Subject: Bag palletizing robot for our packing lines

Hello,

We build bagging lines for feed, cement and fertiliser plants, and stacking is still done by hand. We need a four-axis palletizing robot arm, complete with its bag gripper, to sell as a standard unit with our lines. We expect to sell 200 a year.

It handles filled paper and woven bags of up to 50 kg. They are up to 700 mm long, 380 mm wide and 120 to 135 mm thick, and they leak air and dust. It must place bag centres 2.5 m from its turning axis on a pallet deck 150 mm above its feet, and at 2 m finish a stack whose top is 1.5 m above its feet. It must swing through 270° and lay bags at any heading, always level. The rate is 500 bags an hour. A bag must not fall if power or air fails, even in full swing.

Our pick-up tables have rollers at 113 mm pitch, with gaps 45 mm wide and open for 80 mm below the bag. The robot stands on our steel platform. Its eight M24 studs rise 100 mm, at (±272, ±340) and (±340, ±272) mm from the turning axis. Customers also own other grippers, so the tool face must follow ISO 9409-1-125-6-M10.

We supply the control cabinet, on 380 V three-phase, and air at 0.6 MPa. All lines must unplug at the foot of the robot. The halls are dusty, at 0 to 40 °C. Robot and gripper together may weigh 1,700 kg at most, and must go onto the platform in one crane lift.

Regards,
Packing Lines Department

**Design reasoning**

## What a 50 kg bag at 2.5 m asks

The bag weighs 490 N. Gripper and tool flange add an estimated 63 kg, so 113 kg hangs from the last axis. 500 bags an hour leaves 7.2 s a cycle. I allow 2.5 s for two quarter turns, 1 s for gripping and releasing, and 3.2 s for lifting and lowering.

The links are 1,100 and 1,240 mm. The shoulder stands 270 mm ahead of the turning axis, and the flange 238 mm ahead of the wrist. Within the joint limits the flange reaches 2.79 m.

## Where the motors go, and what keeps the bag level

| Question | Chosen | Alternative, and why it loses |
|---|---|---|
| Level bag | Two rod linkages from turret to wrist | A wrist motor would hold 113 × 9.81 × 0.238 = 264 N m all the time, and needs a fifth drive and brake |
| Elbow drive | At the shoulder, through a crank and rod | At the elbow, a 53 kg reducer and 25 kg motor add 78 × 9.81 × 1.1 = 840 N m to a shoulder with about 960 to spare |
| Waist | Hollow reducer, motor beside it | A motor on the axis blocks the centre, so the cables must loop round the outside |
| Grip | Fingers under the bag | Suction leaks through woven cloth and fails with the power |

## Linkages that must not fold flat

A parallelogram loses its grip when its sides line up. The rear linkage's short side points 29° above level, and the lower arm works from 50° to 175°. The front one's short side points at 139°, and the forearm works from -20° to 110°. Both stay at least 20° from folding.

The elbow's drive linkage is limited by the controller, which keeps crank and lower arm 19° to 150° apart. At 19° the 420 mm crank has a lever of only 420 × sin 19° = 137 mm. Peak torque then puts 9,000 / 0.137 = 66 kN into the rod, which sizes the crank pin.

The nine passive pivots run on tapered roller bearings, because their preload removes play.

## Torque, axis by axis

| Axis | Needed | Rated / peak | Motor and ratio | Speed |
|---|---|---|---|---|
| Waist | 7,100 N m to start at full reach | 3,136 / 7,840 | 5.5 kW, 129 | 120°/s |
| Shoulder | 3,940 N m, weight and bag (estimate) | 4,900 / 12,250 | 7.5 kW, 159 | 100°/s |
| Elbow | 2,040 N m, weight and bag (estimate) | 3,600 / 9,000 | 4.4 kW, 159 | 100°/s |
| Flange | about 170 N m to start | 412 / 1,030 | 1.3 kW, 81 | 220°/s |

The flange figure is an estimated 9 kg m² brought to 3.84 rad/s in 0.2 s. The waist figure is an estimated 1,700 kg m² brought to 2.09 rad/s in 0.5 s. It uses peak torque, so long runs at full reach need gentler ramps. The shoulder carries its static load within its rating, so there is no balancer.

## The waist and its cables

The motor's 32-tooth pinion drives a 116-tooth gear on the hollow reducer. A tube with a 68 mm bore passes the 38 mm harness. About 0.5 m of harness lies between its clamps, so 165° of turn twists it by 0.9 turn a metre. The cables are specified for one.

A 38 mm pin under the turret meets a lug on the base. Peak torque gives 7,840 / 0.278 = 28 kN. The lug's sides lean, so the pin's tip touches first, 88 mm below the socket: 28,200 × 88 / 5,390 = 460 MPa in the pin. A crash at full speed bends it, so it is replaceable: at -75° it drops into a scallop in the base. Whether the bending pin still stops the arm's 0.5 × 1,700 × 2.09² = 3,700 J and the rotor's energy has to be worked out and tested before release; if not, pin, socket and lug must all be stronger.

Higher up, the conduit crosses the shoulder's axis and runs on partly inside the links, partly along them. 760 mm of it spans clamps that are 550 to 735 mm apart.

## Fingers between the rollers

Seven fingers a side, 25 mm wide at 113 mm pitch, leave 10 mm each side in the table's gaps. As the jaws swing, the tips dip 52 mm below the bag, within the 80 mm available. The side plates stand 430 mm apart, and 155 mm lies between fingers and raised press plate. The plate descends 50 mm to steady the bag. Opening by 40° parts the tips to about 540 mm, so the bag drops clear.

Each jaw has a 50 mm cylinder with an end lock rated at 1,340 N. On its 96 mm lever the lock holds 129 N m, and air at 0.6 MPa adds 95. At full reach and speed, bag and jaw pull with an estimated 134 N m. The lock alone is therefore slightly short, and a non-return valve traps the air behind it. A burst tube would defeat that, so before release each jaw needs a lock that alone holds well over 134 / 0.096 = 1,400 N; its size and weight have to be worked out, with the jolt of the closing brakes added to the pull.

## What 200 a year suits

This volume repays foundry patterns but not steel dies. Castings have draft, and machining is kept to bosses, seats and pads.

| Pieces | Material | Process |
|---|---|---|
| Base, turret, waist ring, motor flanges | Cast iron | Sand cast, milled |
| Arms, crank, rods, elbow plate | Ductile iron | Sand cast, milled |
| Wrist frame | Aluminium A356 | Sand cast, milled |
| Pivot pins, journals, wrist shaft | 42CrMo4 | Turned, ground |
| Centre gear, waist pinion | 42CrMo4 | Turned, hobbed, teeth hardened |
| Caps, sleeves, spacers, tool flange | C45 | Turned |
| Gripper's flat plates, bearing blocks, finger bars | 6061-T6 | Cut, sawn or milled, anodised |
| Gripper's side and press plates | 5052-H32 | Laser cut, bent, anodised |
| Jaw shafts, jaw levers, trunnion blocks | C45 | Turned, cut or milled |
| Swing arms, damper brackets | S235 | Cut or milled, zinc plated |
| Gripper rails | 6063-T6 profile | Sawn |
| Fingers | Stainless steel 304 | Laser cut, bent |
| Hoods, connector plate, floor cover | Sheet steel | Laser cut, bent where needed |

The wrist is aluminium because each kilogram there costs the elbow 9.81 × 1.24 = 12 N m. Motors, reducers, bearings, seals, connectors, buffers and pneumatics are bought.

## Building it and keeping it running

1. The waist reducer goes into the turret from below, the ring clamps it, and the turret is screwed to the base.
2. Crank and lower arm are hung between the cheeks and screwed to their reducers. Motor flanges and motors follow, so the brakes hold the links.
3. Forearm, drive rod, wrist and levelling rods go on, and the pivots are set and capped.
4. The gripper's frame, with jaw shafts and cylinders, is built on a bench and screwed to the tool flange. The press and the fingers follow.

Pins through reamed holes set each axis to zero. With caps and nuts off, the rear levelling rod slides from its pins. The encoders' back-up cell is changed from outside.

## One lift onto the studs

Four M20 swivel eyes are rated 2.3 t each, so any one could bear the whole 1,500 kg. The centre of mass lies about 590 mm above them (estimate), so the slings need a spreader frame 800 mm square. The waist is turned to 34° to clear the motors. Slings straight to one hook would cross motors and rods. The lifting instructions that go with each robot must tell the rigger to hang the frame 2.5 m below the hook, because close under it the load could tip over.

## Check against the brief

| Target | Verdict |
|---|---|
| 50 kg bag | Holding it is met by the static estimates: shoulder at 80 % of its rating, elbow at 57 %. Torque in motion and the links' fatigue have to be worked out before release |
| Bag 700 × 380 × 120 to 135 mm | Met: seven fingers a side, 430 mm between plates, 105 to 155 mm under the press |
| 2.5 m at a 150 mm deck | Met: 2.79 m greatest reach, and the deck is within range at 2.5 m |
| 1.5 m stack at 2 m | Met: the jaws can open with their tips never below 1.59 m, over the finished stack |
| 270° swing, any heading | Met: 330°, and ±360° at the flange |
| Bag always level | Met by the linkages: their rods are as long as the links, 1,100 and 1,240 mm, and the two short sides of each linkage are equal too |
| 500 bags an hour | To be tested: 6.7 s planned, but long runs at full reach need gentler ramps, and their rate is still to be worked out |
| No drop without power or air | Not met yet: at full speed and reach the locks need trapped air |
| Roller table | Met: 10 mm each side, 52 mm dip |
| Studs and tool face | Met: eight 28 mm holes at the given places; foot, washer and nut take 48 + 4 + 36 = 88 of the studs' 100 mm; the face has 80 and 160 mm centrings and six M10 threads on a 125 mm circle |
| 380 V, 0.6 MPa, unplugging at the foot | Met: two connectors of different sizes, air in the smaller |
| Dust, 0 to 40 °C | To be tested: the arm's joints are sealed, but the cylinders' pivots are not, and three motors have open fans; if dust harms them, they need seals and filters |
| 1,700 kg, one lift | Met: 1,500 kg, with the stated rigging only |

Still open:
- The links' end buffers absorb the arm's energy, but leave the rotors' energy to brakes and drives. These may have failed, so before release the buffers must be sized for both energies. That may cost some range, but must leave the 1.5 m stack at 2 m within it.
- The milled rims of the base's feet and the cut edges of some other pieces come off the machine sharp. A note on their drawings must call for a 0.5 mm edge break, made by hand before any coating, so that nobody is cut.
- Some short screws rely on thread locker alone. Whether their preload lasts under the moving loads has to be worked out; where it doesn't, they must be longer or positively locked.

What this text leaves to be worked out before release is not in the model yet: it still has the 1,340 N jaw locks, the end buffers sized for the arm's energy alone and the untested waist pin, socket and lug.

design.py (build123d, millimetres) builds the pieces and their assembly, and ends with product, the parts list, where each made piece names the folder of its shop programs. Its other words: bodies: what moves as one, the first standing still; joins: how the copies of a body hold; joints: a tree, each at 0 in the pose drawn; stops: copies that meet at the end of a range; loops: pins that close a linkage; couples: gears, screws, belts and cables; followers: pushed along until they touch; cables: drawn only; order: each copy with the way it comes from, and how far; show: about six seconds of the product at work; stands: false if it is held, hung or bolted down; mounted: what a wall, door or bench holds; carries: the load of its use; yearly: how many are made in a year; spec: the ratings, loads, sizes and flows of such a product; drives: what moves each axis; tools: tool points with their payload; unit: two parts of one bought reducer or screw. Part 1 of 5:

FILE: design.py
"""Four-axis bag palletizing robot with its pneumatic finger gripper.

The arm reaches toward -x. A link is drawn with X along it and Z toward the near side (-y); "depth" is that Z.
"""

import math
from collections import defaultdict
from functools import cache

from build123d import *


def grid(xs, ys):
    return [(x, y) for x in xs for y in ys]


# ---- Axes and links
SHOULDER = (-270, 750)
LOWER_ARM, FOREARM, CRANK = 1100, 1240, 420
HORN = (286, 160)  # shoulder to horn pivot, and elbow to the plate's rear corner
MAST = (-285, 250)  # wrist pivot to the wrist's apex, and elbow to the plate's front corner
FLANGE = (-238, -206)  # wrist pivot to the tool face
KINK = 5  # between the forearm's beam and the line of its pivots
ARM_ANGLE, FOREARM_ANGLE = 54, 29.5
ELBOW_ON_BEAM = (FOREARM * math.cos(math.radians(KINK)), -FOREARM * math.sin(math.radians(KINK)))
TAIL_ON_BEAM = (ELBOW_ON_BEAM[0] + CRANK, ELBOW_ON_BEAM[1])

# ---- Shop standards
DRAFT, LEAD_IN = 1.5, 1
CORD, CORD_NEST = 2, 2.7  # O-rings, and the chamfer that each is squeezed into
FACE_CORD, GROOVE = 3, (4, 2.3)  # O-rings between flat faces, and the width and depth of their grooves
PRESS, SEAT, BALL_SEAT, SLIP, PILOT = 0.05, 0.025, 0.012, 0.04, 0.1  # on the shaft: pressed in, in a roller or a ball bearing's seat, pushed in by hand, a reducer's pilot
PUSH, CUP_GRIP = 0.015, 0.025  # a shaft on which a cone slides to be set (g6), and the bore for a bearing's outer ring (N7), are so much under size
ZERO_PIN = 8  # each axis is mastered in the pose as drawn, by a pin through two reamed holes
PITCH = {3: 0.5, 4: 0.7, 5: 0.8, 6: 1, 8: 1.25, 10: 1.5, 12: 1.75, 16: 2, 20: 2.5, 24: 3}
CLEAR = {3: 3.4, 4: 4.5, 5: 5.5, 6: 6.6, 8: 9, 10: 11, 12: 13.5, 16: 17.5, 24: 28}
HEAD = {3: 5.5, 4: 7, 5: 8.5, 6: 10, 8: 13, 10: 16, 12: 18, 16: 24}
KEY = {3: 2.5, 4: 3, 5: 4, 6: 5, 8: 6, 10: 8, 12: 10, 16: 14}

# ---- The harness and its two-piece clamps, DIN 3015-1 sizes 6 and 3, which squeeze it and still have a gap
BUNDLE_SLEEVE, CONDUIT_D = (38, 50, 34), 26  # slit rubber round the fifteen lines of the waist: bore, outside, length; clamped, its bore wants to close to 36
BUNDLE_CLAMP, PIPE_CLAMP = dict(bore=48.3, long=86, high=66, span=66), dict(bore=25.4, long=50, high=36, span=33)
CLAMP_WIDE, CLAMP_GAP, CLAMP_SINK = 30, 0.8, 6

# ---- Base
DRUM_R, DRUM_FOOT, DRUM_TOP, BASE_WALL = 322, 15, 200, 42
NECK_R, NECK_TOP, NECK_UNDER = 194, 262, 226
FOOT_REACH, FOOT_HIGH, FOOT_PAD = 388, 44, 48
ANCHOR, LIFT_EYE, FOOT_BOSS = (272, 340), 334, 48
LIFT_RING, LIFT_COLLAR, LIFT_HIGH = (40, 72), 40, 76  # swivel lifting eye: its ring inside and outside, the face that bears on the boss, its height
LIFT_THREAD, LIFT_SHANK = 20, 30  # 1.5 diameters in the iron; the feet are tapped through
LIFT_NECK, LIFT_HEAD, LIFT_PLAY = (26, 11), (30, 20), 0.1  # diameter and top of the screw's neck, on which the eye turns, and of its sunk head
BOX_HALF, BOX_END, BOX_LEAN = 188, 428, 5
PANEL_HIGH, PANEL, PANEL_WINDOW, PANEL_T = 108, (330, 150), (270, 104), 4
PANEL_SCREWS = [(x, y) for x in (-152, 0, 152) for y in (-65, 65)]
STOP_R, STOP_TOP, STOP_LEDGE, STOP_PAD, STOP_TIP = 278, 292, 286, 346, 256
EARTH_AT, NECK_RING = (-85, 0), 200  # the earth screw under the neck, the O-ring on top of it
DRAIN_R, DRAIN_Z, DRAIN_D = 90, 242, 8  # the waist's grease leaves under the reducer, toward the far side
BASE_RIB, SPARE_HOLE = 36, (0, -218)
COVER_SEAT, COVER_T, COVER_R, COVER_END, COVER_HALF = 24, 5, 305, 407, 181  # the floor cover in its rebate
BUNDLE_X, BUNDLE_PAD = 205, 152  # the harness's clamp in the base
GASKET_T, GASKET_SQUEEZED = 3, 2  # under the connector plate
STOP_D, STOP_DEEP, STOP_BOSS = 38, 62, 422  # the stop pin's socket in the turret
SCALLOP_TURN, SCALLOP_WIDE, SCALLOP_FLOOR = -75, 80, STOP_TIP - STOP_DEEP - 8  # with the waist turned so far, the pin drops out into a scallop of the base
WAIST_ZERO = (243, 0)

# ---- Waist
WAIST_PILOT, WAIST_OUTPUT, WAIST_RIM = 360, 320, 430  # hollow cycloidal reducer, size 320C
WAIST_FACE, SKIRT_FOOT, WAIST_SEAT, WAIST_TOP, WAIST_THREAD = 257, 322, 346, 366, 369
WAIST_BOLTS, CARRIER_BOLTS = (406, 16, 11.25), (250, 12, 15)  # circle, count, first angle
TUBE_D, TUBE_BORE = 80, 68
MODULE, GEAR_TEETH, PINION_TEETH, BACKLASH = 2.5, 116, 32, 0.1
GEAR_Z, GEAR_WIDE, GEAR_BORE, GEAR_BOLTS = 390, 24, 100, (128, 6, 0)
PINION_BEARING = 84.5  # the direction of the waist motor from the waist axis
PINION_AT = tuple(MODULE * (GEAR_TEETH + PINION_TEETH) / 2 * f(math.radians(PINION_BEARING)) for f in (math.cos, math.sin))
SKIRT_R, ROOF_UNDER, ROOF_TOP, ROOF_PAD, PEDESTAL_TOP = 230, 420, 446, 452, 540
ROOF_BEARING, ROOF_SEAL = (100, 125, 13), (80, 100, 10)  # 6820; bore, outside, width
WAVE_SPRING, WAVE_ROOM = (113, 124, 0.8), 3  # bore, outside, thickness; the roof bearing's outer ring slides in its seat, and this spring behind it takes up the stack
ROOF_SEAT = ROOF_UNDER + ROOF_BEARING[2] + WAVE_ROOM
PINION_BALLS, PINION_BALLS_Z = (65, 100, 18), 430  # 6013, just over the teeth: it bears the mesh's force, and the motor's shaft little more than the torque
PINION_SEAT = (PINION_BALLS_Z + PINION_BALLS[2] + 2, PINION_BALLS_Z - 2)  # mouth and floor; the outer ring slides, as the motor locates the pinion
ROOF_SEAL_SEAT, SEAL_STEP = ROOF_PAD - 1 - ROOF_SEAL[2], 10  # the bore behind a large seal is so much smaller

# ---- Shoulder, as depths; the far side is its mirror image
CHEEK_IN, CHEEK_SEAT, CHEEK_OUT, CHEEK_R = 108, 158, 188, 182
CHEEK_FACE = CHEEK_OUT - 1  # the reducer's rim stands proud, so the motor's flange clamps nothing else
HUB_FACE, HUB_SEAT, HUB_RING, MOTOR_FACE = 102, 94, 200, 245
MAIN_RIM, MAIN_PILOT, MAIN_OUTPUT = 325, 270, 240  # cycloidal reducer, size 500
MAIN_BOLTS, HUB_BOLTS = (300, 16, 11.25), (170, 12, 15)
CASE_BOLTS, CASE_SINK = (MAIN_BOLTS[0], 4, 0), CHEEK_OUT - 11  # sunk in the reducer's rim, they hold it while the flange is off
FLANGE_D, FLANGE_T = 330, 15
CABLE_WINDOW = (-282, 510)
SHOULDER_SEAL_SEAT = CHEEK_IN + 3
ARM_ZERO, CRANK_ZERO, ZERO_EAR = (194, 5), (190, -16), 152  # the holes in the links, and the back of the far cheek's ear
BIG_MOTOR = dict(frame=180, spigot=114.3, bolts=(200, 4, 45), screw=12, flange=18, shaft=35, reach=79, key=10, draw=12, plugs=(40, 20))
SMALL_MOTOR = dict(frame=130, spigot=110, bolts=(145, 4, 45), screw=8, flange=12, shaft=22, reach=55, key=8, draw=8, plugs=(23, 20))

# ---- Limits of lower arm and crank, from the horizontal, and their buffers
ARM_RANGE, CRANK_RANGE, SPREAD = (50, 175), (-15, 115), (19, 150)  # spread: between the two
OVERRUN = 1  # from a limit to its buffer
BUFFER_D, BUFFER_HIGH, PAD_HIGH = 63, 50, 20
STOP_NOSE, STOP_NOSE_R, FRONT_LEAN = (156, 126), 19, 15  # the lower arm's lug, and the lean of the buffers that stop the links going forward
BACK_SEAT, BACK_SEAT_DEPTH = (-60, -190), -57  # of the buffer that stops the crank going back, from the shoulder
# Going back, the lower arm has 3.3 degrees from its buffers to where the rear rod would meet the elbow's hub. Two hard ones, 6.9 kN/mm each, take its 600 J in 2.9
BACK_BUFFERS, BACK_HIGH, BACK_DEPTH, BACK_OVERRUN = (-178, -244), 25, 72, 0.5
# Going forward, the lugs' flat flanks meet three harder buffers, two for the lower arm and one for the crank, which stop the links before the levelling linkage runs out of room
FRONT_DEPTHS, FRONT_HIGH, FRONT_OVERRUN = (67, 2, -68), 25, 0.5
FRONT_FLANK, FRONT_INSET = 66, 15  # from a lug's nose to the end of its flank, and to the middle of its buffers
ARM_LUG, CRANK_LUG = (-28, 96), -98  # depths of the sides of the lower arm's front lug, and of the far side of the crank's
FOLD_SEAT, FOLD_LEAN, OPEN_AT = (800, 137), 15.5, (80, 4)  # on the lower arm: the pad that the forearm folds onto; X and depth of the buffer that meets the drive rod

# ---- Passive pivots
EYE_R, EYE_WIDE, EYE_GAP, EYE_LIP = 52, 66, 3, 9
EYE_BEARING, EYE_SEAL = (40, 68, 19), (48, 62, 7)  # 32008
SEAL_LIP, SEAL_LIP_BORE = 1.5, 57  # the shoulder that an eye's seal is pressed onto
CUP_WIDE = {30: 13, 40: 14.5, 60: 17.5}  # by bore
CUP_SHORT, CAGE_ROOM = EYE_BEARING[2] - CUP_WIDE[EYE_BEARING[0]], 65  # how far the cone stands out of its cup, and the bore that clears its cage
PIN_D, PIN_DEEP, PIN_SCREW, PIN_THREAD = 40, 38, 49, 22  # a levelling pin is pressed in, and drawn onto its shoulder by a screw whose head lies that deep
CRANK_PIN_FLANGE, CRANK_PIN_T, CRANK_PIN_SPIGOT, CRANK_PIN_BOLTS = 146, 12, 70, (124, 8, 15)
CAP_D, CAP_T, CAP_SPIGOT, CAP_BOLTS, CAP_JACKS = 100, 8, 11, (82, 6, 30), (82, 2, 0)
HUB_CAP_D, HUB_CAP_BOLTS, HUB_CAP_JACKS, PLATE_HUB = 114, (96, 6, 0), (96, 2, 90), 108
FORK_BEARING, FORK_SEAL = (30, 55, 17), (38, 62, 7)  # 32006
TONGUE, FORK_IN, FORK_OUT, TONGUE_RIB = 27, 29, 47, 2  # half widths
FORK_HEAD, FORK_BOLTS, FORK_JACKS = 68, (54, 4, 15), (54, 2, 60)
ELBOW_BEARING, ELBOW_SEAL, ELBOW_SEAT = (60, 95, 23), (75, 100, 8), 35  # 32012
INNER_SEAL, INNER_SEAT, GREASE_WAY = (55, 80, 8), 22, 4  # grease enters between the inner seal and the bearing
SHIM = 0.5  # under each elbow journal's flange, chosen at assembly for the bearings' preload
BEAM_FACE, PRONG_IN, PRONG_OUT = 68, 84, 138
RING_D, RING_T, RING_BOLTS, RING_JACKS = 152, 12, (126, 6, 36), (126, 2, 126)
REAR_ROD_DEPTH, UPPER_ROD_DEPTH, PLATE_DEPTH = 240, 154, 166

# ---- Wrist, as heights from its pivot
WRIST_UNDER, WRIST_SEAT, WRIST_FLOOR = -130, -112, -88
WRIST_RIM, WRIST_PILOT, WRIST_OUTPUT, WRIST_BOLTS = 190, 160, 140, (175, 16, 11.25)  # cycloidal reducer, size 40E
LUG_IN = BEAM_FACE + EYE_GAP
LUG_OUT = LUG_IN + EYE_LIP + EYE_BEARING[2] + CAP_SPIGOT
TOOL_D, TOOL_T, TOOL_RECESS, TOOL_RING, OUTPUT_BOLTS = 182, 34, 6, 50, (104, 12, 15)
TOOL_BOLTS, TOOL_PILOT, TOOL_REGISTER, TOOL_STEP = (125, 6, 30), 80, 160, 8  # ISO 9409-1-125-6-M10: 80 H7 and 160 h8
CENTRING_DEEP, FLANGE_ZERO = 5, (116, 0)  # the centring ring's recess in the gripper; the zero hole, from axis 4

# ---- Fan hoods, in the frame of their motor
HOOD_HALF, HOOD_TOP, HOOD_LOW, HOOD_CORNER, HOOD_SPAN, HOOD_T = 100, 160, 40, 22, (28, 248), 1.5
HOOD_SCREWS, HOOD_NOTCH, FAN_AT, FAN_PITCH, FAN_R = grid((52,), (110, 200)), 90, 170, 71.5, 38

# ---- Gripper, from the tool face: x along the bag; one jaw is drawn on +y, the other is turned half round
PLATE_T, RAIL, RAIL_X, RAIL_LONG = 10, (40, 80), 140, 690
RAIL_UNDER = -PLATE_T - RAIL[1]
DECK = RAIL_UNDER - PLATE_T
TOP_PLATE, TOP_SCREWS, TEE_AT = (320, 310), grid((RAIL_X, -RAIL_X), (-130, 0, 130)), [(-85, -140), (85, 140)]
JAW_AXIS, JAW_OPENS, JAW_HEX, JAW_BEARING = (235, -138), 40, 27, (20, 42, 12)  # 6004
JAW_PLATE, JAW_PLATE_SCREWS = (190, 196, 357), grid((RAIL_X, -RAIL_X), (210, 325))  # half length, from y, to y
BLOCK_X, BLOCK_T, BLOCK_PITCH = 165, 22, 44
SWING_X, SWING_T, SWING_HUB, SWING_KNEE, BUSH_D = 193, 20, 40, (95, -48), 47
SWING_STEP, SWING_SHIN, HEEL_R = -112, 85, 34  # the arm is narrower below the upper bar; its round heel meets the damper
BAR, BAR_LONG, BAR_Y, BAR_Z = 20, 750, 53, (-83, -181)  # from the jaw's axis
FINGERS, FINGER_PITCH, FINGER_W, FINGER_T, FINGER_TOP, FINGER_LOW, FINGER_TIP, FINGER_R = 7, 113, 25, 10, -70, -246, -150, 14
SIDE_Y, SIDE_Z, SIDE_LONG, SIDE_LIP, SIDE_T, SIDE_STUD = -20, (-67, -207), 670, 30, 3, 283
LEVER_PIN, LEVER_T, TRUNNION, TRUNNION_X, TRUNNION_T, TRUNNION_PITCH = (18, 95), 16, (335, -52), 33, 20, 30
DAMPER_AT, DAMPER_SHELF, BRACKET_W, BRACKET_SCREWS = (206, 286), -50, 40, grid((175,), (276, 296))
BRACKET_FOOT, BRACKET_WEB, BRACKET_T, BRACKET_R = 12, 8, 6, 4  # foot, upright and shelf are so thick that the damper's 1 kN gives under 60 MPa in each
DAMPER_STROKE, DAMPER_USED = 12, 8  # the cylinder, not the damper, ends the jaw's swing
VALVES_AT, VALVES, VALVES_SCREWS, COUPLING_D, COUPLING_HIGH = (0, 120), (120, 64, 44), grid((-45, 45), (120,)), 22, 20  # the valve box under the top plate
BRIDGE, BRIDGE_SCREWS, RAM_SCREWS, RAM_FACE, RAM_STROKE = (320, 80), grid((RAIL_X, -RAIL_X), (-22, 22)), grid((-24, 24), (-19, 19)), -216, 50
PRESS_PLATE, PRESS_T, PRESS_LIP, PRESS_SCREWS = (500, 240), 3, 16, grid((-22, 22), (0,))

# ---- Connector plate and what stands behind it, in the plate's frame
SOCKET_AT, SOCKET_PITCH, SOCKET_ENDS = [(-58, 24), (76, 24)], (130, 83), 17  # power, size 24B, and signal, size 10B: the pitch of their screws, and how much shorter the cut-out is
BOARD, BOARD_AT, BOARD_HOLES, STANDOFF = (160, 44, 1.6), (0, -26), grid((-75, 75), (-17, 17)) + grid((0,), (-17, 17)), 12
BOARD_PLUGS, CELL_AT, CELL_THREAD, CELL_DEEP = (66, -4, -56), (108, -26), 20, 58


# ================================================================ Drawing aids
def radial(centre, length, angle):
    return centre[0] + length * math.cos(math.radians(angle)), centre[1] + length * math.sin(math.radians(angle))


def plus(a, b):
    return a[0] + b[0], a[1] + b[1]


def circle_of(bolts, centre=(0, 0)):
    across, count, first = bolts
    return [radial(centre, across / 2, first + 360 * k / count) for k in range(count)]


def around(x, y, r):
    """A node of an outline that wraps a boss."""
    return x, y, 0, r


def outline(*nodes):
    """A face of lines and arcs, anticlockwise through corners (x, y, radius) and bosses (see around)."""
    nodes = [(*n, 0, 0)[:4] for n in nodes]
    runs = []
    for a, b in zip(nodes, nodes[1:] + nodes[:1]):
        span = Vector(b[0] - a[0], b[1] - a[1])
        way = span.normalized().rotate(Axis.Z, -math.degrees(math.asin((b[3] - a[3]) / span.length)))
        out = Vector(way.Y, -way.X)
        runs.append([Vector(*a[:2]) + out * a[3], Vector(*b[:2]) + out * b[3], way])
    arcs = []
    for node, before, after in zip(nodes, runs[-1:] + runs, runs):
        back = node[2] * math.tan(math.radians(before[2].get_angle(after[2])) / 2) if node[2] else 0
        before[1], after[0] = before[1] - before[2] * back, after[0] + after[2] * back
        arcs.append([Edge.make_tangent_arc(before[1], before[2], after[0])] if node[2] or node[3] else [])
    return Face(Wire([e for arc, run in zip(arcs, runs) for e in (*arc, Edge.make_line(*run[:2]))]))


def prism(face, low, high):
    return Solid.extrude(Pos(0, 0, low) * face, (0, 0, high - low))


def slab(face, low, high, edge=(0, 0), parting=0, draft=DRAFT):
    """An outline drawn out from its parting with draft both ways; edge: the radii at its low and high rim."""
    parting, halves = min(max(parting, low), high), []
    for end, r in zip((low, high), edge):
        if end != parting:
            half = prism(face, *sorted((parting, end)))
            half = half.draft(half.faces().filter_by(Axis.Z, reverse=True), Plane((0, 0, parting), z_dir=(0, 0, end - parting)), draft)
            halves.append(half.fillet(r, half.faces().sort_by(Axis.Z)[-(end > parting)].edges()) if r else half)
    return halves[0].fuse(*halves[1:]) if halves[1:] else halves[0]


def sculpted(face, plan, edge, low=-300):
    """A drafted outline trimmed to a second outline that stands square to it, with rounded rims."""
    across = plan.normal_at() * 2000
    skin = Solid.extrude(Pos(-across) * plan, across * 2)
    box = plan.bounding_box()
    body = (slab(face, max(low, box.min.Z - 1), box.max.Z + 1) & skin).solid()
    return body.fillet(edge, [e for e in body.edges() if skin.shell().distance_to(e @ 0.5) < 0.001])


def turned(*profile):
    """A solid about Z from (diameter, z) or (diameter, z, corner radius)."""
    return Solid.revolve(Plane.XZ * outline(*[(p[0] / 2, *p[1:]) for p in profile]), 360, Axis.Z)


def rod(d, low, high, at=(0, 0)):
    return Solid.make_cylinder(d / 2, abs(high - low), Plane((*at, min(low, high))))


def boss(at, d, low, high, parting=0):
    """A round pad with draft away from the parting."""
    heights = sorted({low, min(max(parting, low), high), high})
    root = min(abs(z - parting) for z in heights)
    return Pos(*at) * turned((0, low), *[(d - 2 * (abs(z - parting) - root) * math.tan(math.radians(DRAFT)), z) for z in heights], (0, high))


def bore(d, mouth, floor, at=(0, 0), lead=LEAD_IN):
    """The room of a machined seat, with a lead-in at its mouth."""
    way = math.copysign(lead, floor - mouth)
    return Pos(*at) * turned((0, mouth), (d + 2 * lead, mouth), (d, mouth + way), (d, floor), (0, floor))


def groove(ring, face, way):
    """The room of an O-ring of that bore in a face that looks toward +Z (way 1) or -Z."""
    floor = face - way * GROOVE[1]
    return rod(ring + FACE_CORD + GROOVE[0], face, floor) - rod(ring + FACE_CORD - GROOVE[0], face, floor)


def tapped(size, spots, mouth, end):
    """The rooms of blind tapped holes: the thread, three pitches of tap drill beyond it, and the drill's point."""
    way, core = math.copysign(1, end - mouth), size - PITCH[size]
    floor = end + way * 3 * PITCH[size]
    hole = turned((0, mouth), (size, mouth), (size, end), (core, end), (core, floor), (0, floor + way * 0.18 * core))
    return [Pos(*at) * hole for at in spots]


def drilled(d, spots, low, high):
    return [rod(d, low, high, at) for at in spots]


def sunk(size, spots, mouth, seat, end):
    """The rooms of counterbored holes for socket screws."""
    hole = turned((0, mouth), (HEAD[size] + 1, mouth), (HEAD[size] + 1, seat), (CLEAR[size], seat), (CLEAR[size], end), (0, end))
    return [Pos(*at) * hole for at in spots]


def port(at, face, end):
    """The room of a spot-faced M8 grease port."""
    way = math.copysign(1, end - face)
    return Pos(*at) * turned((0, face - way), (14, face - way), (14, face + way), (8, face + way), (8, face + 10 * way), (8 - PITCH[8], face + 10 * way), (8 - PITCH[8], end), (0, end))


def cut(*rooms, on=Plane.XY):
    add([on * room for room in rooms], mode=Mode.SUBTRACT)


def blend(part, radius, *shapes):
    """Adds shapes to the part being built, with a cast fillet where they meet it."""
    add(shapes)
    fillet(part.edges(Select.NEW), radius)


def cut_eye(at, inner, outer, bolts=CAP_BOLTS):
    """The seats of a capped pivot: lip seal, bearing cups and the cap's screws."""
    way = math.copysign(1, outer - inner)
    lip, paired = inner + way * EYE_LIP, abs(outer - inner) >= EYE_WIDE
    cut(bore(EYE_BEARING[1] - CUP_GRIP, outer, lip + way * CUP_SHORT * paired, at, CORD_NEST), rod(CAGE_ROOM, lip, outer, at))
    cut(bore(EYE_SEAL[1], lip, inner + way * SEAL_LIP, at), rod(SEAL_LIP_BORE, inner - way * 2, outer, at))
    cut(*tapped(6, circle_of(bolts, at), outer, outer - way * 14))


def cut_tongue(at, middle):
    """The seats in the middle member of a forked pivot: a cup and a seal from each side."""
    for s in (1, -1):
        step = middle + s * (TONGUE - FORK_SEAL[2])
        cut(bore(FORK_SEAL[1], middle + s * TONGUE, step, at), bore(FORK_BEARING[1] - CUP_GRIP, step, middle + s * TONGUE_RIB, at))
    cut(rod(FORK_BEARING[1] - 6, middle - TONGUE, middle + TONGUE, at))


def cut_fork(at):
    cut(bore(FORK_SEAL[0], FORK_OUT, -FORK_OUT, at), *tapped(5, circle_of(FORK_BOLTS, at), FORK_OUT, FORK_OUT - 11))


def cut_pin_seat(at, face, back):
    """The bore of a levelling pin, and its screw from behind."""
    cut(bore(PIN_D, face, face - PIN_DEEP - 1, at), *sunk(12, [at], back - 1, face - PIN_SCREW, face))


def facing(at, angle, depth=0):
    """A plane on a link's edge whose Z points that way."""
    return Plane((*at, depth), x_dir=(0, 0, 1), z_dir=(*radial((0, 0), 1, angle), 0))


def swung(at, angle):
    return tuple(Vector(at).rotate(Axis.Z, angle))[:2]


def cut_buffer_threads(*seats):
    for seat in seats:
        cut(*tapped(10, [(0, 0)], 1, -18), on=seat)


def clamp_screws(clamp, at=(0, 0), heading=0):
    """The two screws of a harness clamp whose bore points that way."""
    return [radial(at, clamp["span"] / 2, heading + side) for side in (-90, 90)]


def earth_boss(at, face, stock):
    """Stands inside a link's far wall, behind one of its windows"""
    return Pos(*at) * turned((0, face - 8), (28, face - 8), (18 - 1.25 * stock, face + stock), (0, face + stock))


UPRIGHT = Plane((0, 0, 0), x_dir=(1, 0, 0), z_dir=(0, 1, 0))  # the product's own frame, seen from a link that is drawn level
ACROSS = Plane((0, 0, 0), x_dir=(0, 1, 0), z_dir=(1, 0, 0))  # for outlines of height and depth


# ================================================================ Castings
# Each *_casting(stock) is the shape that leaves the sand, each *_skin(stock) that shape before its hollows; stock lies on the faces that are machined.
QUARTERS = [Rot(0, 0, 90 * k) for k in range(4)]
ANCHORS = [(sx * x, sy * y) for x, y in (ANCHOR, ANCHOR[::-1]) for sx, sy in grid((1, -1), (1, -1))]
LIFT_EYES = grid((LIFT_EYE, -LIFT_EYE), (LIFT_EYE, -LIFT_EYE))
PANEL_FACE = Plane((BOX_END + 2 - PANEL_HIGH * math.tan(math.radians(BOX_LEAN)), 0, PANEL_HIGH), x_dir=(0, 1, 0), z_dir=Vector(1, 0, 0).rotate(Axis.Y, -BOX_LEAN))
COVER_SCREWS = circle_of((2 * COVER_R - 18, 8, 0))[1:] + grid((COVER_END - 10,), (-110, 110))
BUNDLE_SCREWS = clamp_screws(BUNDLE_CLAMP, (BUNDLE_X, 0), 0)


def cover_outline(play=0):
    r, end, half = COVER_R + play, COVER_END + play, COVER_HALF + play
    neck = math.sqrt((r + 2) ** 2 - half**2)
    return outline(around(0, 0, r), (neck, -half, 20), (end, -half, 20), (end, half, 20), (neck, half, 20))


def scallop(wall=0):
    """Open to the drum's rim, so that the stop pin leaves sideways"""
    plan = outline(*[around(-r, 0, SCALLOP_WIDE / 2 + wall) for r in (STOP_R + 6, DRUM_R + 20)])
    return Rot(0, 0, SCALLOP_TURN) * slab(plan, SCALLOP_FLOOR - wall, NECK_UNDER, (6 + wall, 0), NECK_UNDER, 3)


@cache
def base_skin(stock=0):
    gusset_root, gusset_tip = Vector(150, -272), Vector(204, -FOOT_REACH)
    run = gusset_tip - gusset_root
    with BuildPart() as base:
        add(turned((0, DRUM_FOOT), (2 * DRUM_R, DRUM_FOOT), (2 * DRUM_R - 10, DRUM_TOP, 16), (2 * NECK_R + 4, DRUM_TOP + 16, 22), (2 * NECK_R, NECK_TOP + stock), (0, NECK_TOP + stock)))
        pad = outline((120, -206, 6), (gusset_tip.X, -FOOT_REACH, 10), (FOOT_REACH, -FOOT_REACH, 92), (FOOT_REACH, -gusset_tip.X, 10), (206, -120, 6))
        web = Plane(gusset_root, x_dir=run, z_dir=(0, 0, 1))
        gusset = slab(outline((-20, 1.5), (run.length - 9, 1.5), (run.length - 19, 27), (-20, 27)), 20, DRUM_TOP)
        gusset = gusset.split(Plane((run.length - 14, 0, FOOT_HIGH - 10), z_dir=(1.55, 0, 1)), Keep.BOTTOM).split(Plane.XY.offset(DRUM_TOP - 8), Keep.BOTTOM)
        gusset = web * gusset.fillet(7, [e for e in gusset.edges() if 0.7 < abs((e % 0.5).Z) < 0.9 and e.length > 100])
        for quarter in QUARTERS:
            gussets = [quarter * g for g in (gusset, gusset.mirror(Plane((0, 0, 0), z_dir=(1, 1, 0))))]
            blend(base, 8, quarter * slab(pad, 0, FOOT_HIGH, (0, 4.5)), *[g for g in gussets if g.center().X < 250])
        blend(base, 8, slab(outline((STOP_R - 56, -29, 20), (STOP_R + 34, -29, 20), (STOP_R + 34, 29, 20), (STOP_R - 56, 29, 20)), DRUM_TOP - 10, STOP_TOP, (0, 12), draft=3))  # waist stop
        cut(Plane.XZ * prism(outline((STOP_R - 60, STOP_LEDGE), (STOP_R - 16, STOP_LEDGE, 8), (STOP_R - 4, STOP_TOP + 1), (STOP_R - 60, STOP_TOP + 1)), -40, 40), scallop())
        box = outline((150, -BOX_HALF - 12, 30), (BOX_END - 2, -BOX_HALF - 12, 30), (BOX_END - 2, BOX_HALF + 12, 30), (150, BOX_HALF + 12, 30))
        add(slab(box, DRUM_FOOT, DRUM_TOP + 3, (0, 8), draft=BOX_LEAN))
        if stock:
            add([quarter * prism(pad, -stock, 0) for quarter in QUARTERS])
        add([boss(at, FOOT_BOSS, 30, FOOT_PAD + stock) for at in ANCHORS + LIFT_EYES])
        with BuildSketch(PANEL_FACE):
            RectangleRounded(PANEL[0] + 4, PANEL[1] + 4, 8)
        extrude(amount=-12)
    return base.part


@cache
def base_room(stock=0):
    """The hollow under the base, its ribs left standing, with the connector window"""
    inside = 2 * (DRUM_R - BASE_WALL)
    with BuildPart() as room:
        add(turned((0, -40), (inside + 4, -40), (inside - 10, DRUM_TOP - BASE_WALL, 14), (320, DRUM_TOP - 6, 12), (312, NECK_UNDER + 4, 8), (290, NECK_UNDER + 4), (288, NECK_UNDER - stock), (0, NECK_UNDER - stock)))
        rib = Plane.XZ * prism(outline((166, 260), (166, 140), (250, 34), (330, 34), (330, 260)), -BASE_RIB / 2, BASE_RIB / 2)
        cut(*[Rot(0, 0, turn) * rib for turn in range(45, 360, 45)], scallop(BASE_RIB))
        end, half = BOX_END - BASE_WALL, BOX_HALF - BASE_WALL + 8
        add(slab(outline((200, -half, 34), (end, -half, 34), (end, half, 34), (200, half, 34)), -40, DRUM_TOP - BASE_WALL - 2, (0, 8), draft=BOX_LEAN))
        with BuildSketch(PANEL_FACE.offset(20)):
            RectangleRounded(*PANEL_WINDOW, 12)
        extrude(amount=-70)
        add(slab(cover_outline(2), -40, COVER_SEAT, parting=COVER_SEAT, draft=-DRAFT))
        cut(slab(outline(*[around(*at, 18) for at in BUNDLE_SCREWS]), BUNDLE_PAD - stock, DRUM_TOP, parting=DRUM_TOP))
    return room.part


@cache
def make_base():
    with BuildPart() as base:
        add(base_skin())
        cut(base_room())
        cut(bore(WAIST_OUTPUT, NECK_TOP, WAIST_FACE), bore(TUBE_D, NECK_UNDER, NECK_TOP), groove(NECK_RING, WAIST_FACE, 1))
        cut(*drilled(CLEAR[16], circle_of(CARRIER_BOLTS), NECK_UNDER, NECK_TOP), *drilled(CLEAR[24], ANCHORS, 0, FOOT_PAD))
        cut(*drilled(LIFT_THREAD, LIFT_EYES, 0, FOOT_PAD), *tapped(8, [EARTH_AT], NECK_UNDER, NECK_UNDER + 17))
        cut(*tapped(6, PANEL_SCREWS, 0, -12), on=PANEL_FACE)
        cut(*tapped(6, COVER_SCREWS, COVER_SEAT, COVER_SEAT + 14), *tapped(6, BUNDLE_SCREWS, BUNDLE_PAD, BUNDLE_PAD + 14))
        cut(rod(ZERO_PIN, STOP_LEDGE - 20, STOP_LEDGE, WAIST_ZERO), *tapped(10, [SPARE_HOLE], DRUM_TOP + 16, DRUM_TOP - 2), rod(DRAIN_D, DRAIN_Z, WAIST_FACE, (0, DRAIN_R)))
        cut(rod(12 - PITCH[12], DRAIN_R - DRAIN_D / 2, NECK_R, (0, -DRAIN_Z)), rod(12, NECK_R - 14, NECK_R + 4, (0, -DRAIN_Z)), on=UPRIGHT)
    return base.part


HORN_AT = plus(SHOULDER, HORN)
HORN_FACE, HORN_BACK = REAR_ROD_DEPTH - EYE_WIDE / 2 - EYE_GAP, 152
TURRET_NOSE = [around(*SHOULDER, CHEEK_R), (-404, 440, 170), (-318, 350, 130)]
HORN_R, CROWN_AT, CROWN = 51, (SHOULDER[0], 146), 938
FRONT_NOSE = swung(STOP_NOSE, ARM_RANGE[1] + FRONT_OVERRUN)  # from the shoulder, where either link's lug meets its front buffers
FRONT_ROOT = radial(FRONT_NOSE, FRONT_FLANK, FRONT_LEAN)  # where the lug's flank runs into the hub
FRONT_SEAT = radial(radial(plus(SHOULDER, FRONT_NOSE), FRONT_INSET, FRONT_LEAN), -STOP_NOSE_R - FRONT_HIGH, 90 + FRONT_LEAN)
FRONT_BUFFERS = [facing(FRONT_SEAT, 90 + FRONT_LEAN, depth) for depth in FRONT_DEPTHS]
CRANK_BUFFER = facing(plus(SHOULDER, BACK_SEAT), 0, BACK_SEAT_DEPTH)
HARD_BUFFERS = [facing(plus(SHOULDER, (BACK_SEAT[0], z)), 0, BACK_DEPTH) for z in BACK_BUFFERS]
CHEEK_ZEROS = [plus(SHOULDER, swung(at, angle)) for at, angle in ((CRANK_ZERO, FOREARM_ANGLE + KINK), (ARM_ZERO, ARM_ANGLE))]
ROOF_NIPPLE, ROOF_VENT, PEDESTAL_PAD = (95, -70), (140, 0), (168, 14)  # the pad's side and corner
STAY_SCREWS = grid((-74,), (-42, 42))  # the feet of the harness's stay, beside the cable tube


def gear_chamber(stock=0):
    return UPRIGHT * turned((0, 300), (WAIST_RIM - 8, 300), (WAIST_RIM - 8, WAIST_SEAT - 4), (WAIST_PILOT - 8, WAIST_SEAT - 4), (WAIST_PILOT - 8, WAIST_TOP + 6), (340, ROOF_UNDER + 4, 10), (150, ROOF_UNDER + 4), (148, ROOF_UNDER - stock), (0, ROOF_UNDER - stock))


def pinion_well():
    """Its floor lies well over the ends of the reducer's screw holes; the pinion's bearing passes down its wider part."""
    return UPRIGHT * (Pos(*PINION_AT) * turned((0, GEAR_Z - 7), (93, GEAR_Z - 7, 3), (94, PINION_SEAT[0]), (106, PINION_SEAT[0]), (108, 600), (0, 600)))


def cable_window():
    return Pos(*CABLE_WINDOW) * slab(outline(around(-11, 0, 36), around(11, 0, 36)), -240, 240)


@cache
def turret_skin(stock=0):
    near = outline(*TURRET_NOSE, (66, 350, 38), (20, 480, 400), (22, 760, 500), around(*HORN_AT, HORN_R + 1), (-50, 912, 60), (-170, 904, 60))
    far = outline(*TURRET_NOSE, (-84, 350, 38))
    girth = [(300, 214, 0), (440, 214, 300), (600, 176, 300), (1000, 176, 0)]
    plan = ACROSS * outline(*[(y, -z, r) for y, z, r in girth], *girth[::-1])
    lining = ACROSS * outline(*[(y, 36 - z, r) for y, z, r in girth], *[(y, z - 36, r) for y, z, r in girth[::-1]])
    with BuildPart() as turret:
        add([sculpted(near, plan, 30, low=0), sculpted(far, plan, 30, low=0).mirror(Plane.XY)])
        cut(prism(outline((-600, 560), (-370, 560, 10), (-358, 462, 90), (-290, 394, 70), (200, 394), (200, 1100), (-600, 1100)), -CHEEK_IN - 3, CHEEK_IN + 3))
        cut(sculpted(outline((-388, 552, 24), (-374, 456, 120), (-305, 386, 100), (-118, 386, 24), (-118, 552, 24)), lining, 12))  # cable well
        cut(prism(outline((-100, 452, 10), (120, 452), (120, 1000), (-170, 1000), (-150, 890, 60), (-76, 780, 120), (-100, 640, 100)), 100, 154))  # the horn is thinner than the cheek
        ring = Pos(*SHOULDER) * turned((0, CHEEK_IN), (2 * CHEEK_R + 4, CHEEK_IN, 4), (2 * CHEEK_R, CHEEK_OUT - 2, 9), (FLANGE_D + 4, CHEEK_OUT - 2), (FLANGE_D + 3, CHEEK_FACE + stock), (0, CHEEK_FACE + stock))
        blend(turret, 4, ring)
        add(ring.mirror(Plane.XY))
        x, (high, low) = SHOULDER[0] + BACK_SEAT[0], (SHOULDER[1] + z for z in BACK_BUFFERS)
        anvil = outline((*radial(FRONT_SEAT, -35, FRONT_LEAN), 3), (-404, 490), (-384, 462), (x, low - 35, 3), (x, high + 35, 3), (*radial(FRONT_SEAT, 38, FRONT_LEAN), 20))
        add(prism(anvil, -CHEEK_IN - 4, CHEEK_IN + 4))  # ties the cheeks together and carries the buffers
        cut(prism(outline(around(x - 44, low, 15), around(x - 44, low + 46, 15)), -CHEEK_IN - 4, CHEEK_IN + 4))  # cored to a box section, open to the cable well
        add(slab(outline(radial(SHOULDER, 170, 12), *[around(*at, 16) for at in CHEEK_ZEROS], radial(SHOULDER, 170, 72)), -ZERO_EAR, -CHEEK_IN - 1, (4, 0)))
        foot, head = (-122, 806), (HORN_AT[0], 880)
        rib = slab(outline((-190, 900, 16), (*foot, 16), (*head, 16), (HORN_AT[0], 926, 16), (-80, 902, 200)), 156, 198, (0, 7), draft=9)
        add(rib - Pos(*SHOULDER) * turned((0, 180), (FLANGE_D - 8, 180), (FLANGE_D + 52, 200), (0, 200)))
        flank = Plane((*foot, 176), x_dir=(0, 0, 1), z_dir=Vector(head) - Vector(foot))
        add(flank * prism(outline((-3, -12), (14, -12), (14, -6), (0, -3, 9), (-0.5, 9), (-3, 9)), 14, 152))  # blends the rib into the cheek
        add(boss(HORN_AT, 2 * HORN_R, HORN_BACK, HORN_FACE + stock))
        add(UPRIGHT * turned((0, SKIRT_FOOT - stock), (2 * SKIRT_R, SKIRT_FOOT - stock), (2 * SKIRT_R, 372, 14), (408, 380, 12), (400, ROOF_TOP, 14), (0, ROOF_TOP)))
        blend(turret, 8, UPRIGHT * (Pos(*PINION_AT) * turned((0, 350), (150, 350, 12), (146, PEDESTAL_TOP - 24, 10), (174, PEDESTAL_TOP - 23), (0, PEDESTAL_TOP - 23))))
        for side, high in ((BIG_MOTOR["frame"], 22), (PEDESTAL_PAD[0], 24 + stock)):
            with BuildSketch(UPRIGHT.offset(PEDESTAL_TOP - 24)):
                with Locations(PINION_AT):
                    RectangleRounded(side, side, PEDESTAL_PAD[1])
            extrude(amount=high)
        pads = [boss((0, 0), 136, 430, ROOF_PAD + stock), boss((-STOP_R, 0), 64, STOP_PAD - stock, 400, 400), boss((-STOP_R, 0), 104, 370, STOP_BOSS)]
        pads.append(slab(outline(*[around(*at, 18) for at in STAY_SCREWS]), 430, ROOF_PAD + stock))
        pads.append(boss(CROWN_AT, 32, CROWN - 14, HORN_AT[1] + HORN_R if stock else CROWN))  # cast level with the horn, as a foot for machining
        add([UPRIGHT * pad for pad in pads])
        add(slab(outline((220, 326, 3), (256, 326, 5), (256, 344, 5), (220, 348, 3)), -14, 14, (2, 2)))  # zero pointer
    return turret.part


@cache
def make_turret():
    with BuildPart() as turret:
        add(turret_skin())
        cut(gear_chamber(), pinion_well(), cable_window())
        for s in (1, -1):
            cut(bore(MAIN_RIM + 1, s * CHEEK_FACE, s * CHEEK_SEAT, SHOULDER), bore(MAIN_PILOT, s * CHEEK_SEAT, s * SHOULDER_SEAL_SEAT, SHOULDER, CORD_NEST))
            cut(*tapped(12, circle_of(MAIN_BOLTS, SHOULDER), s * CHEEK_SEAT, s * (CHEEK_SEAT - 28)), *tapped(10, circle_of(CASE_BOLTS, SHOULDER), s * CHEEK_SEAT, s * (CHEEK_SEAT - 20)))
        cut(rod(MAIN_PILOT - SEAL_STEP, -CHEEK_SEAT, CHEEK_SEAT, SHOULDER), *drilled(ZERO_PIN, CHEEK_ZEROS, -ZERO_EAR, -CHEEK_IN))
        cut_pin_seat(HORN_AT, HORN_FACE, HORN_BACK)
        cut(bore(WAIST_RIM + 1, SKIRT_FOOT, WAIST_SEAT), bore(WAIST_PILOT, WAIST_SEAT, WAIST_TOP, lead=CORD_NEST), *tapped(12, circle_of(WAIST_BOLTS), WAIST_SEAT, WAIST_THREAD), on=UPRIGHT)
        cut(bore(ROOF_BEARING[1], ROOF_UNDER, ROOF_SEAT), bore(PINION_BALLS[1], *PINION_SEAT, PINION_AT), on=UPRIGHT)
        cut(bore(ROOF_SEAL[1], ROOF_PAD, ROOF_SEAL_SEAT), rod(ROOF_SEAL[1] - SEAL_STEP, ROOF_UNDER, ROOF_PAD), rod(ZERO_PIN, SKIRT_FOOT, 350, WAIST_ZERO), on=UPRIGHT)
        cut(bore(BIG_MOTOR["spigot"], PEDESTAL_TOP, PEDESTAL_TOP - 6, PINION_AT, CORD_NEST), *drilled(12, circle_of(BIG_MOTOR["bolts"], PINION_AT), PEDESTAL_TOP - 25, PEDESTAL_TOP), on=UPRIGHT)
        cut(bore(STOP_D, STOP_PAD, STOP_PAD + STOP_DEEP, (-STOP_R, 0)), rod(CLEAR[12], STOP_PAD, STOP_BOSS, (-STOP_R, 0)), on=UPRIGHT)
        cut_buffer_threads(*FRONT_BUFFERS, CRANK_BUFFER, *HARD_BUFFERS)
        cut(*[port(at, ROOF_TOP, ROOF_UNDER) for at in (ROOF_NIPPLE, ROOF_VENT)], *tapped(8, STAY_SCREWS, ROOF_PAD, ROOF_PAD - 14), on=UPRIGHT)
    return turret.part


RING_FOOT, RING_LUG, RING_WAIST = NECK_TOP + 2, 296, 384


@cache
def waist_ring_casting(stock=0):
    with BuildPart() as ring:
        add(boss((0, 0), 391, RING_FOOT - stock, SKIRT_FOOT + stock, SKIRT_FOOT))
        lug = slab(outline((186, -18), (215, -17, 6), (215, 17, 6), (186, 18)), RING_LUG - stock, SKIRT_FOOT + stock, parting=SKIRT_FOOT)
        with PolarLocations(0, WAIST_BOLTS[1], WAIST_BOLTS[2]):
            add(lug)
    return ring.part


@cache
def make_waist_ring():
    with BuildPart() as ring:
        add(waist_ring_casting())
        cut(bore(WAIST_PILOT, SKIRT_FOOT, RING_FOOT, lead=CORD_NEST), bore(WAIST_PILOT, RING_FOOT, RING_LUG))
        cut(*drilled(CLEAR[12], circle_of(WAIST_BOLTS), RING_LUG, SKIRT_FOOT), rod(440, RING_FOOT, RING_LUG) - rod(RING_WAIST, RING_FOOT, RING_LUG))
    return ring.part


ARM_HUB_R, ARM_HOLES, ARM_HOLE_D = 142, [(460, 40), (722, 40)], 62
ARM_CROTCH, ARM_OUTLET = 870, (608, 676)  # X of the fork's root, and of the harness's way out
# The harness comes in by a slot round the hub and crosses the shoulder's axis, so the arm's swing bends it and doesn't pull it
ARM_INLET, INLET_WIDE, INLET_DEPTH = (122, 276), 38, 12  # the angles of the slot's round ends
ARM_CLAMP, ARM_CLAMP_PAD = ARM_HOLES[0], INLET_DEPTH - PIPE_CLAMP["high"] / 2  # its clamp, reached through the lower window
CONDUIT_DEPTH, CLAMP_X, CLAMP_PAD, CLAMP_SPAN = -56, 852, -49, 48  # on the arm's back
CLAMP_SCREWS = [(CLAMP_X, s * CLAMP_SPAN / 2 - CONDUIT_DEPTH) for s in (1, -1)]
GROMMET_HOLE, ROD_EDGE = 40, 30  # the drive rod's inner edge lies that far from the line of its eyes
ARM_EARTH = (ARM_HOLES[1], -75)  # place and depth
OPEN_SEAT = (OPEN_AT[0], BUFFER_HIGH - ROD_EDGE - CRANK * math.sin(math.radians(SPREAD[1] + OVERRUN)))
FOLD_PAD, OPEN_BUFFER = facing(FOLD_SEAT, 90 - FOLD_LEAN), facing(OPEN_SEAT, -90, OPEN_AT[1])
BACK_LUG = (42, 101)  # depths of the lower arm's back lug, which leaves the conduit's plane free


def back_lug(angle, buffer, tip, root):
    """The lug of a link that lies flat, at that angle, on back buffers of that height"""
    x = BACK_SEAT[0] + buffer
    return Rot(0, 0, -angle) * outline((x, -110, 9), (x, tip, 9), (x + 32, tip, 9), (x + root, -94, 9))

@cache
def lower_arm_skin(stock=0):
    side = outline(around(0, 0, ARM_HUB_R), (170, -46, 70), (1022, -44, 60), around(LOWER_ARM, 0, 84), (975, 124, 160), (720, 130, 9000), (120, 128, 300))
    plan = outline((-200, -30), (260, -30, 200), (520, -99, 200), (830, -99, 300), (965, -134, 200), (1250, -134), (1250, 134), (965, 134, 200), (830, 99, 300), (-200, 99))
    with BuildPart() as arm:
        add(sculpted(side, Plane.XZ * plan, 15))
        add([boss((0, 0), 252, 60, HUB_FACE + stock), boss((LOWER_ARM, 0), RING_D + 7, -PRONG_OUT - stock, PRONG_OUT + stock)])
        front_lug = outline(around(*swung(FRONT_ROOT, -ARM_RANGE[1] - FRONT_OVERRUN), STOP_NOSE_R), (196, 100, 8), around(*STOP_NOSE, STOP_NOSE_R))
        add([slab(front_lug, *ARM_LUG, (4, 4)), slab(back_lug(ARM_RANGE[0] - BACK_OVERRUN, BACK_HIGH, BACK_BUFFERS[1] - 34, 112), *BACK_LUG, (0, 2))])
        x, y = OPEN_SEAT
        add(slab(outline((x - 40, -124), (x - 33, y, 5), (x + 33, y, 5), (x + 46, -66)), -26, 36))
        ends = [radial(FOLD_SEAT, s * 34, -FOLD_LEAN) for s in (1, -1)]
        add(slab(outline((ends[1][0] - 20, 120), (ends[0][0], 120), ends[0], (*ends[1], 4)), -34, 34))
        add(UPRIGHT * prism(outline((CLAMP_X - 16, 0), (CLAMP_X + 16, 0), (CLAMP_X + 13, 92, 5), (CLAMP_X - 13, 92, 5)), CLAMP_PAD - stock, -32))
        cut(slab(outline(around(196, 42, 14), around(196, 90, 14)), 96, 100, parting=100, draft=20))  # panel for the pattern number
    return arm.part


@cache
def lower_arm_room(stock=0):
    """The hollow of the box section, its windows and the fork's gap."""
    side = outline(around(0, 0, 126), (160, -30, 80), (ARM_CROTCH - 18, -28, 16), (ARM_CROTCH - 18, 110, 16), (120, 112, 300))
    plan = outline((-200, -16), (262, -16, 200), (522, -81, 200), (960, -81), (960, 81), (200, 81, 60), (130, 56, 60), (-200, 56))
    with BuildPart() as room:
        add(sculpted(side, Plane.XZ * plan, 8))
        add(Plane.XZ * prism(outline((ARM_CROTCH, -PRONG_IN, 30), (1230, -PRONG_IN), (1230, PRONG_IN), (ARM_CROTCH, PRONG_IN, 30)), -170, 130))
        add(ACROSS * rod(70, ARM_CROTCH - 40, ARM_CROTCH + 10, (40, 0)))
        with BuildSketch(Plane.XZ.rotated((0, 0, ARM_INLET[0]))):
            with Locations((ARM_HUB_R, INLET_DEPTH)):
                Rectangle(70, INLET_WIDE)
        revolve(axis=Axis.Z, revolution_arc=ARM_INLET[1] - ARM_INLET[0])
        add([facing((0, 0), angle, INLET_DEPTH) * rod(INLET_WIDE, ARM_HUB_R - 34, ARM_HUB_R + 33) for angle in ARM_INLET])
        add(UPRIGHT * prism(outline(*[around(x, -CONDUIT_DEPTH, 18) for x in ARM_OUTLET]), -70, -20))
        add(drilled(ARM_HOLE_D, ARM_HOLES, 60, 130))
        cut(earth_boss(*ARM_EARTH, stock), slab(outline(*[around(*at, 21) for at in (radial(ARM_CLAMP, 9, -90), radial(ARM_CLAMP, 9, 90))]), -80, ARM_CLAMP_PAD, parting=-80, draft=3))
    return room.part


def cut_hub(way):
    """The seat of a main reducer's output, with its O-ring and screws."""
    cut(bore(MAIN_OUTPUT, way * HUB_FACE, way * HUB_SEAT), groove(HUB_RING, way * HUB_SEAT, way))
    cut(*tapped(16, circle_of(HUB_BOLTS), way * HUB_SEAT, way * (HUB_SEAT - 23)))


@cache
def make_lower_arm():
    with BuildPart() as arm:
        add(lower_arm_skin())
        cut(lower_arm_room())
        cut_hub(1)
        for s in (1, -1):
            cut(bore(ELBOW_SEAL[0], s * PRONG_OUT, 0, (LOWER_ARM, 0)), *tapped(8, circle_of(RING_BOLTS, (LOWER_ARM, 0)), s * PRONG_OUT, s * (PRONG_OUT - 19)))
        cut(*tapped(6, CLAMP_SCREWS, CLAMP_PAD, CLAMP_PAD + 11), on=UPRIGHT)
        cut(rod(ZERO_PIN, -HUB_FACE, HUB_FACE, ARM_ZERO), rod(8, -HUB_FACE, ARM_EARTH[1], ARM_EARTH[0]), *tapped(6, [STOP_NOSE], 96, 86))
        cut(*tapped(6, clamp_screws(PIPE_CLAMP, ARM_CLAMP), ARM_CLAMP_PAD, ARM_CLAMP_PAD - 14))
        cut_buffer_threads(FOLD_PAD, OPEN_BUFFER)
    return arm.part


CRANK_FACE, CRANK_BACK = -EYE_WIDE / 2 - EYE_GAP, -75
CRANK_SEAT = CRANK_FACE - CRANK_PIN_T


@cache
def crank_casting(stock=0):
    middle = (CRANK_FACE + CRANK_BACK) / 2
    with BuildPart() as crank:
        add(slab(outline(around(0, 0, 138), (285, -128, 200), around(CRANK, 0, 74), (190, -2, 70)), CRANK_BACK, CRANK_FACE - 3, (8, 8), middle))
        blend(crank, 3, boss((0, 0), 254, -HUB_FACE - stock, middle, middle))
        front_lug = Rot(0, 0, -CRANK_RANGE[1] - FRONT_OVERRUN) * outline(around(*FRONT_NOSE, STOP_NOSE_R), around(*FRONT_ROOT, STOP_NOSE_R), (-124, -20, 9))
        add([slab(lug, back, CRANK_FACE - 4, (4, 4), middle) for lug, back in ((front_lug, CRANK_LUG), (back_lug(CRANK_RANGE[0] - OVERRUN, BUFFER_HIGH, BACK_SEAT[1] - 24, 84), CRANK_BACK + 1))])
        cut(turned((0, -72), (116, -72, 8), (122, -54, 6), (214, -54, 8), (220, CRANK_FACE), (0, CRANK_FACE)))
    return crank.part


@cache
def make_crank():
    with BuildPart() as crank:
        add(crank_casting())
        cut_hub(-1)
        cut(rod(CRANK_PIN_FLANGE + 12, CRANK_SEAT, CRANK_FACE, (CRANK, 0)), bore(CRANK_PIN_SPIGOT, CRANK_SEAT, CRANK_BACK, (CRANK, 0)))
        cut(*drilled(10, circle_of(CRANK_PIN_BOLTS, (CRANK, 0)), CRANK_BACK, CRANK_SEAT), rod(ZERO_PIN, CRANK_BACK, CRANK_FACE, CRANK_ZERO))
    return crank.part


@cache
def drive_rod_casting(stock=0):
    side = outline(around(0, 0, EYE_R + 6), (205, -152, 150), (895, -148, 150), around(LOWER_ARM, 0, 44), (900, -ROD_EDGE, 200), (220, -ROD_EDGE, 200))
    with BuildPart() as link:
        add(slab(side, -22, 22, (12, 12)))
        add([boss((0, 0), 2 * EYE_R, -EYE_WIDE / 2 - stock, EYE_WIDE / 2 + stock), boss((LOWER_ARM, 0), 78, -TONGUE - stock, TONGUE + stock)])
        cut(slab(outline(around(240, -91, 38), around(870, -89, 38)), -23, -1, (0, 10), -23, 8))
    return link.part


@cache
def make_drive_rod():
    with BuildPart() as link:
        add(drive_rod_casting())
        cut_eye((0, 0), -EYE_WIDE / 2, EYE_WIDE / 2)
        cut_tongue((LOWER_ARM, 0), 0)
    return link.part


def cut_webs(start, end, half, ramp=None):
    """The recess in each side of a levelling rod."""
    recess = slab(outline(around(start, 0, half + 3), around(end, 0, half + 3)), 6, 48, (12, 0), 48, 7)
    recess = recess - ramp if ramp else recess
    cut(recess, recess.mirror(Plane.XY))


@cache
def rear_rod_casting(stock=0):
    neck = [(90, -38, 200), (LOWER_ARM - 90, -38, 200)]
    with BuildPart() as link:
        add(slab(outline(around(0, 0, EYE_R - 2), *neck, around(LOWER_ARM, 0, EYE_R - 2), *[(x, -y, r) for x, y, r in neck[::-1]]), -22, 22, (7, 7)))
        cut_webs(92, LOWER_ARM - 92, 24)
        blend(link, 8, *[boss((x, 0), 2 * EYE_R, -EYE_WIDE / 2 - stock, EYE_WIDE / 2 + stock) for x in (0, LOWER_ARM)])
    return link.part


@cache
def make_rear_rod():
    with BuildPart() as link:
        add(rear_rod_casting())
        for x in (0, LOWER_ARM):
            cut_eye((x, 0), -EYE_WIDE / 2, EYE_WIDE / 2)
    return link.part


def fork_gap(x, y, deep):
    return Plane.XZ * prism(outline((x - deep, -FORK_IN, 8), (x + 90, -FORK_IN), (x + 90, FORK_IN), (x - deep, FORK_IN, 8)), -y - 140, -y + 160)


FORK_RELIEF = 55  # the slant of the upper rod's crotch, which clears the plate until the crank's buffer has stopped it


@cache
def upper_rod_casting(stock=0):
    side = outline(around(0, 0, EYE_R - 2), (95, -34, 200), (FOREARM - 90, -34, 200), around(FOREARM, 0, 38), (FOREARM - 90, 34, 200), (95, 34, 200))
    girth = [(-80, 22, 0), (FOREARM - 260, 22, 300), (FOREARM - 135, FORK_OUT - 2, 200), (FOREARM + 80, FORK_OUT - 2, 0)]
    with BuildPart() as link:
        add(sculpted(side, Plane.XZ * outline(*[(x, -z, r) for x, z, r in girth], *girth[::-1]), 7))
        cut_webs(112, FOREARM - 96, 21, Plane.XZ * prism(outline((FOREARM - 300, 0), (FOREARM, 0), (FOREARM, 39), (FOREARM - 135, 39, 100)), -50, 50))
        blend(link, 8, boss((0, 0), 2 * EYE_R, -EYE_WIDE / 2 - stock, EYE_WIDE / 2 + stock))
        add(boss((FOREARM, 0), FORK_HEAD + 4, -FORK_OUT - stock, FORK_OUT + stock))
        cut(*[Pos(FOREARM, 0) * Rot(0, 0, turn) * fork_gap(0, 0, 62) for turn in (0, -FORK_RELIEF)])
    return link.part


@cache
def make_upper_rod():
    with BuildPart() as link:
        add(upper_rod_casting())
        cut_eye((0, 0), -EYE_WIDE / 2, EYE_WIDE / 2)
        cut_fork((FOREARM, 0))
    return link.part


PLATE_BACK, PLATE_HUB_D = PRONG_OUT + RING_T + EYE_GAP, HUB_CAP_D + 5  # the hub's draft brings it down to its cap


@cache
def elbow_plate_casting(stock=0):
    side = outline(around(0, 0, 66), (150, 70, 400), around(*HORN, 48), (130, 217, 900), around(*MAST, 38), (-190, 132, 500))
    with BuildPart() as plate:
        add(slab(side, PLATE_DEPTH - 12, PLATE_DEPTH + 12, (7, 7), PLATE_DEPTH))
        for z, grow in ((-13, 5), (-8, 1), (0, 0), (8, 1), (13, 5)):
            with BuildSketch(Plane.XY.offset(PLATE_DEPTH + z)):
                with Locations((8, 146)):
                    Ellipse(104 + grow, 46 + grow, rotation=-8)
        loft(ruled=True, mode=Mode.SUBTRACT)
        blend(plate, 10, boss((0, 0), PLATE_HUB_D, PLATE_DEPTH, PLATE_BACK + PLATE_HUB + stock, PLATE_DEPTH), boss(HORN, 90, PLATE_DEPTH, HORN_FACE + stock, PLATE_DEPTH))
        add(boss((0, 0), PLATE_HUB_D, PLATE_BACK - stock, PLATE_DEPTH, PLATE_DEPTH))
        add([boss(HORN, 90, PLATE_BACK, PLATE_DEPTH, PLATE_DEPTH), boss(MAST, 80, UPPER_ROD_DEPTH - TONGUE - stock, UPPER_ROD_DEPTH + TONGUE + stock, PLATE_DEPTH)])
    return plate.part


@cache
def make_elbow_plate():
    with BuildPart() as plate:
        add(elbow_plate_casting())
        cut_eye((0, 0), PLATE_BACK, PLATE_BACK + PLATE_HUB, HUB_CAP_BOLTS)
        cut_tongue(MAST, UPPER_ROD_DEPTH)
        cut_pin_seat(HORN, HORN_FACE, PLATE_BACK)
    return plate.part


BEAM_SLOTS = [((260, 16), (324, 18), 15), ((572, 26), (678, 24), 21)]  # ends and radius
BEAM_HOLE, BEAM_OUTLET, BEAM_BOLTS, BEAM_PAD = (893, 17), 205, [(880, 0), (985, 0)], 91
BEAM_EARTH, ELBOW_UNDER = (BEAM_HOLE, -48), ELBOW_ON_BEAM[1] - 69
ELBOW_NIPPLES = [(ELBOW_ON_BEAM[0], s * (INNER_SEAT + INNER_SEAL[2] + ELBOW_SEAT) / 2) for s in (1, -1)]
RELIEF_AT, RELIEF_TURN, RELIEF_DEPTH = 73, -40, 56  # the old grease leaves between each elbow bearing and its outer seal, by a valve on a rib
ELBOW_RELIEFS = [facing(radial(ELBOW_ON_BEAM, RELIEF_AT, RELIEF_TURN), RELIEF_TURN, s * RELIEF_DEPTH) for s in (1, -1)]
WRIST_BORE, SHAFT_FLAT, SHAFT_SCREWS = 50, 22, grid((0,), (-32, 32))  # two set screws from below lock the wrist shaft
ELBOW_STEP = BEAM_FACE - ELBOW_SEAL[2]
ELBOW_BORES = {"outer seal": (ELBOW_SEAL[1], BEAM_FACE, ELBOW_STEP), "elbow bearing": (ELBOW_BEARING[1] - CUP_GRIP, ELBOW_STEP, ELBOW_SEAT), "inner seal": (INNER_SEAL[1], ELBOW_SEAT, INNER_SEAT)}
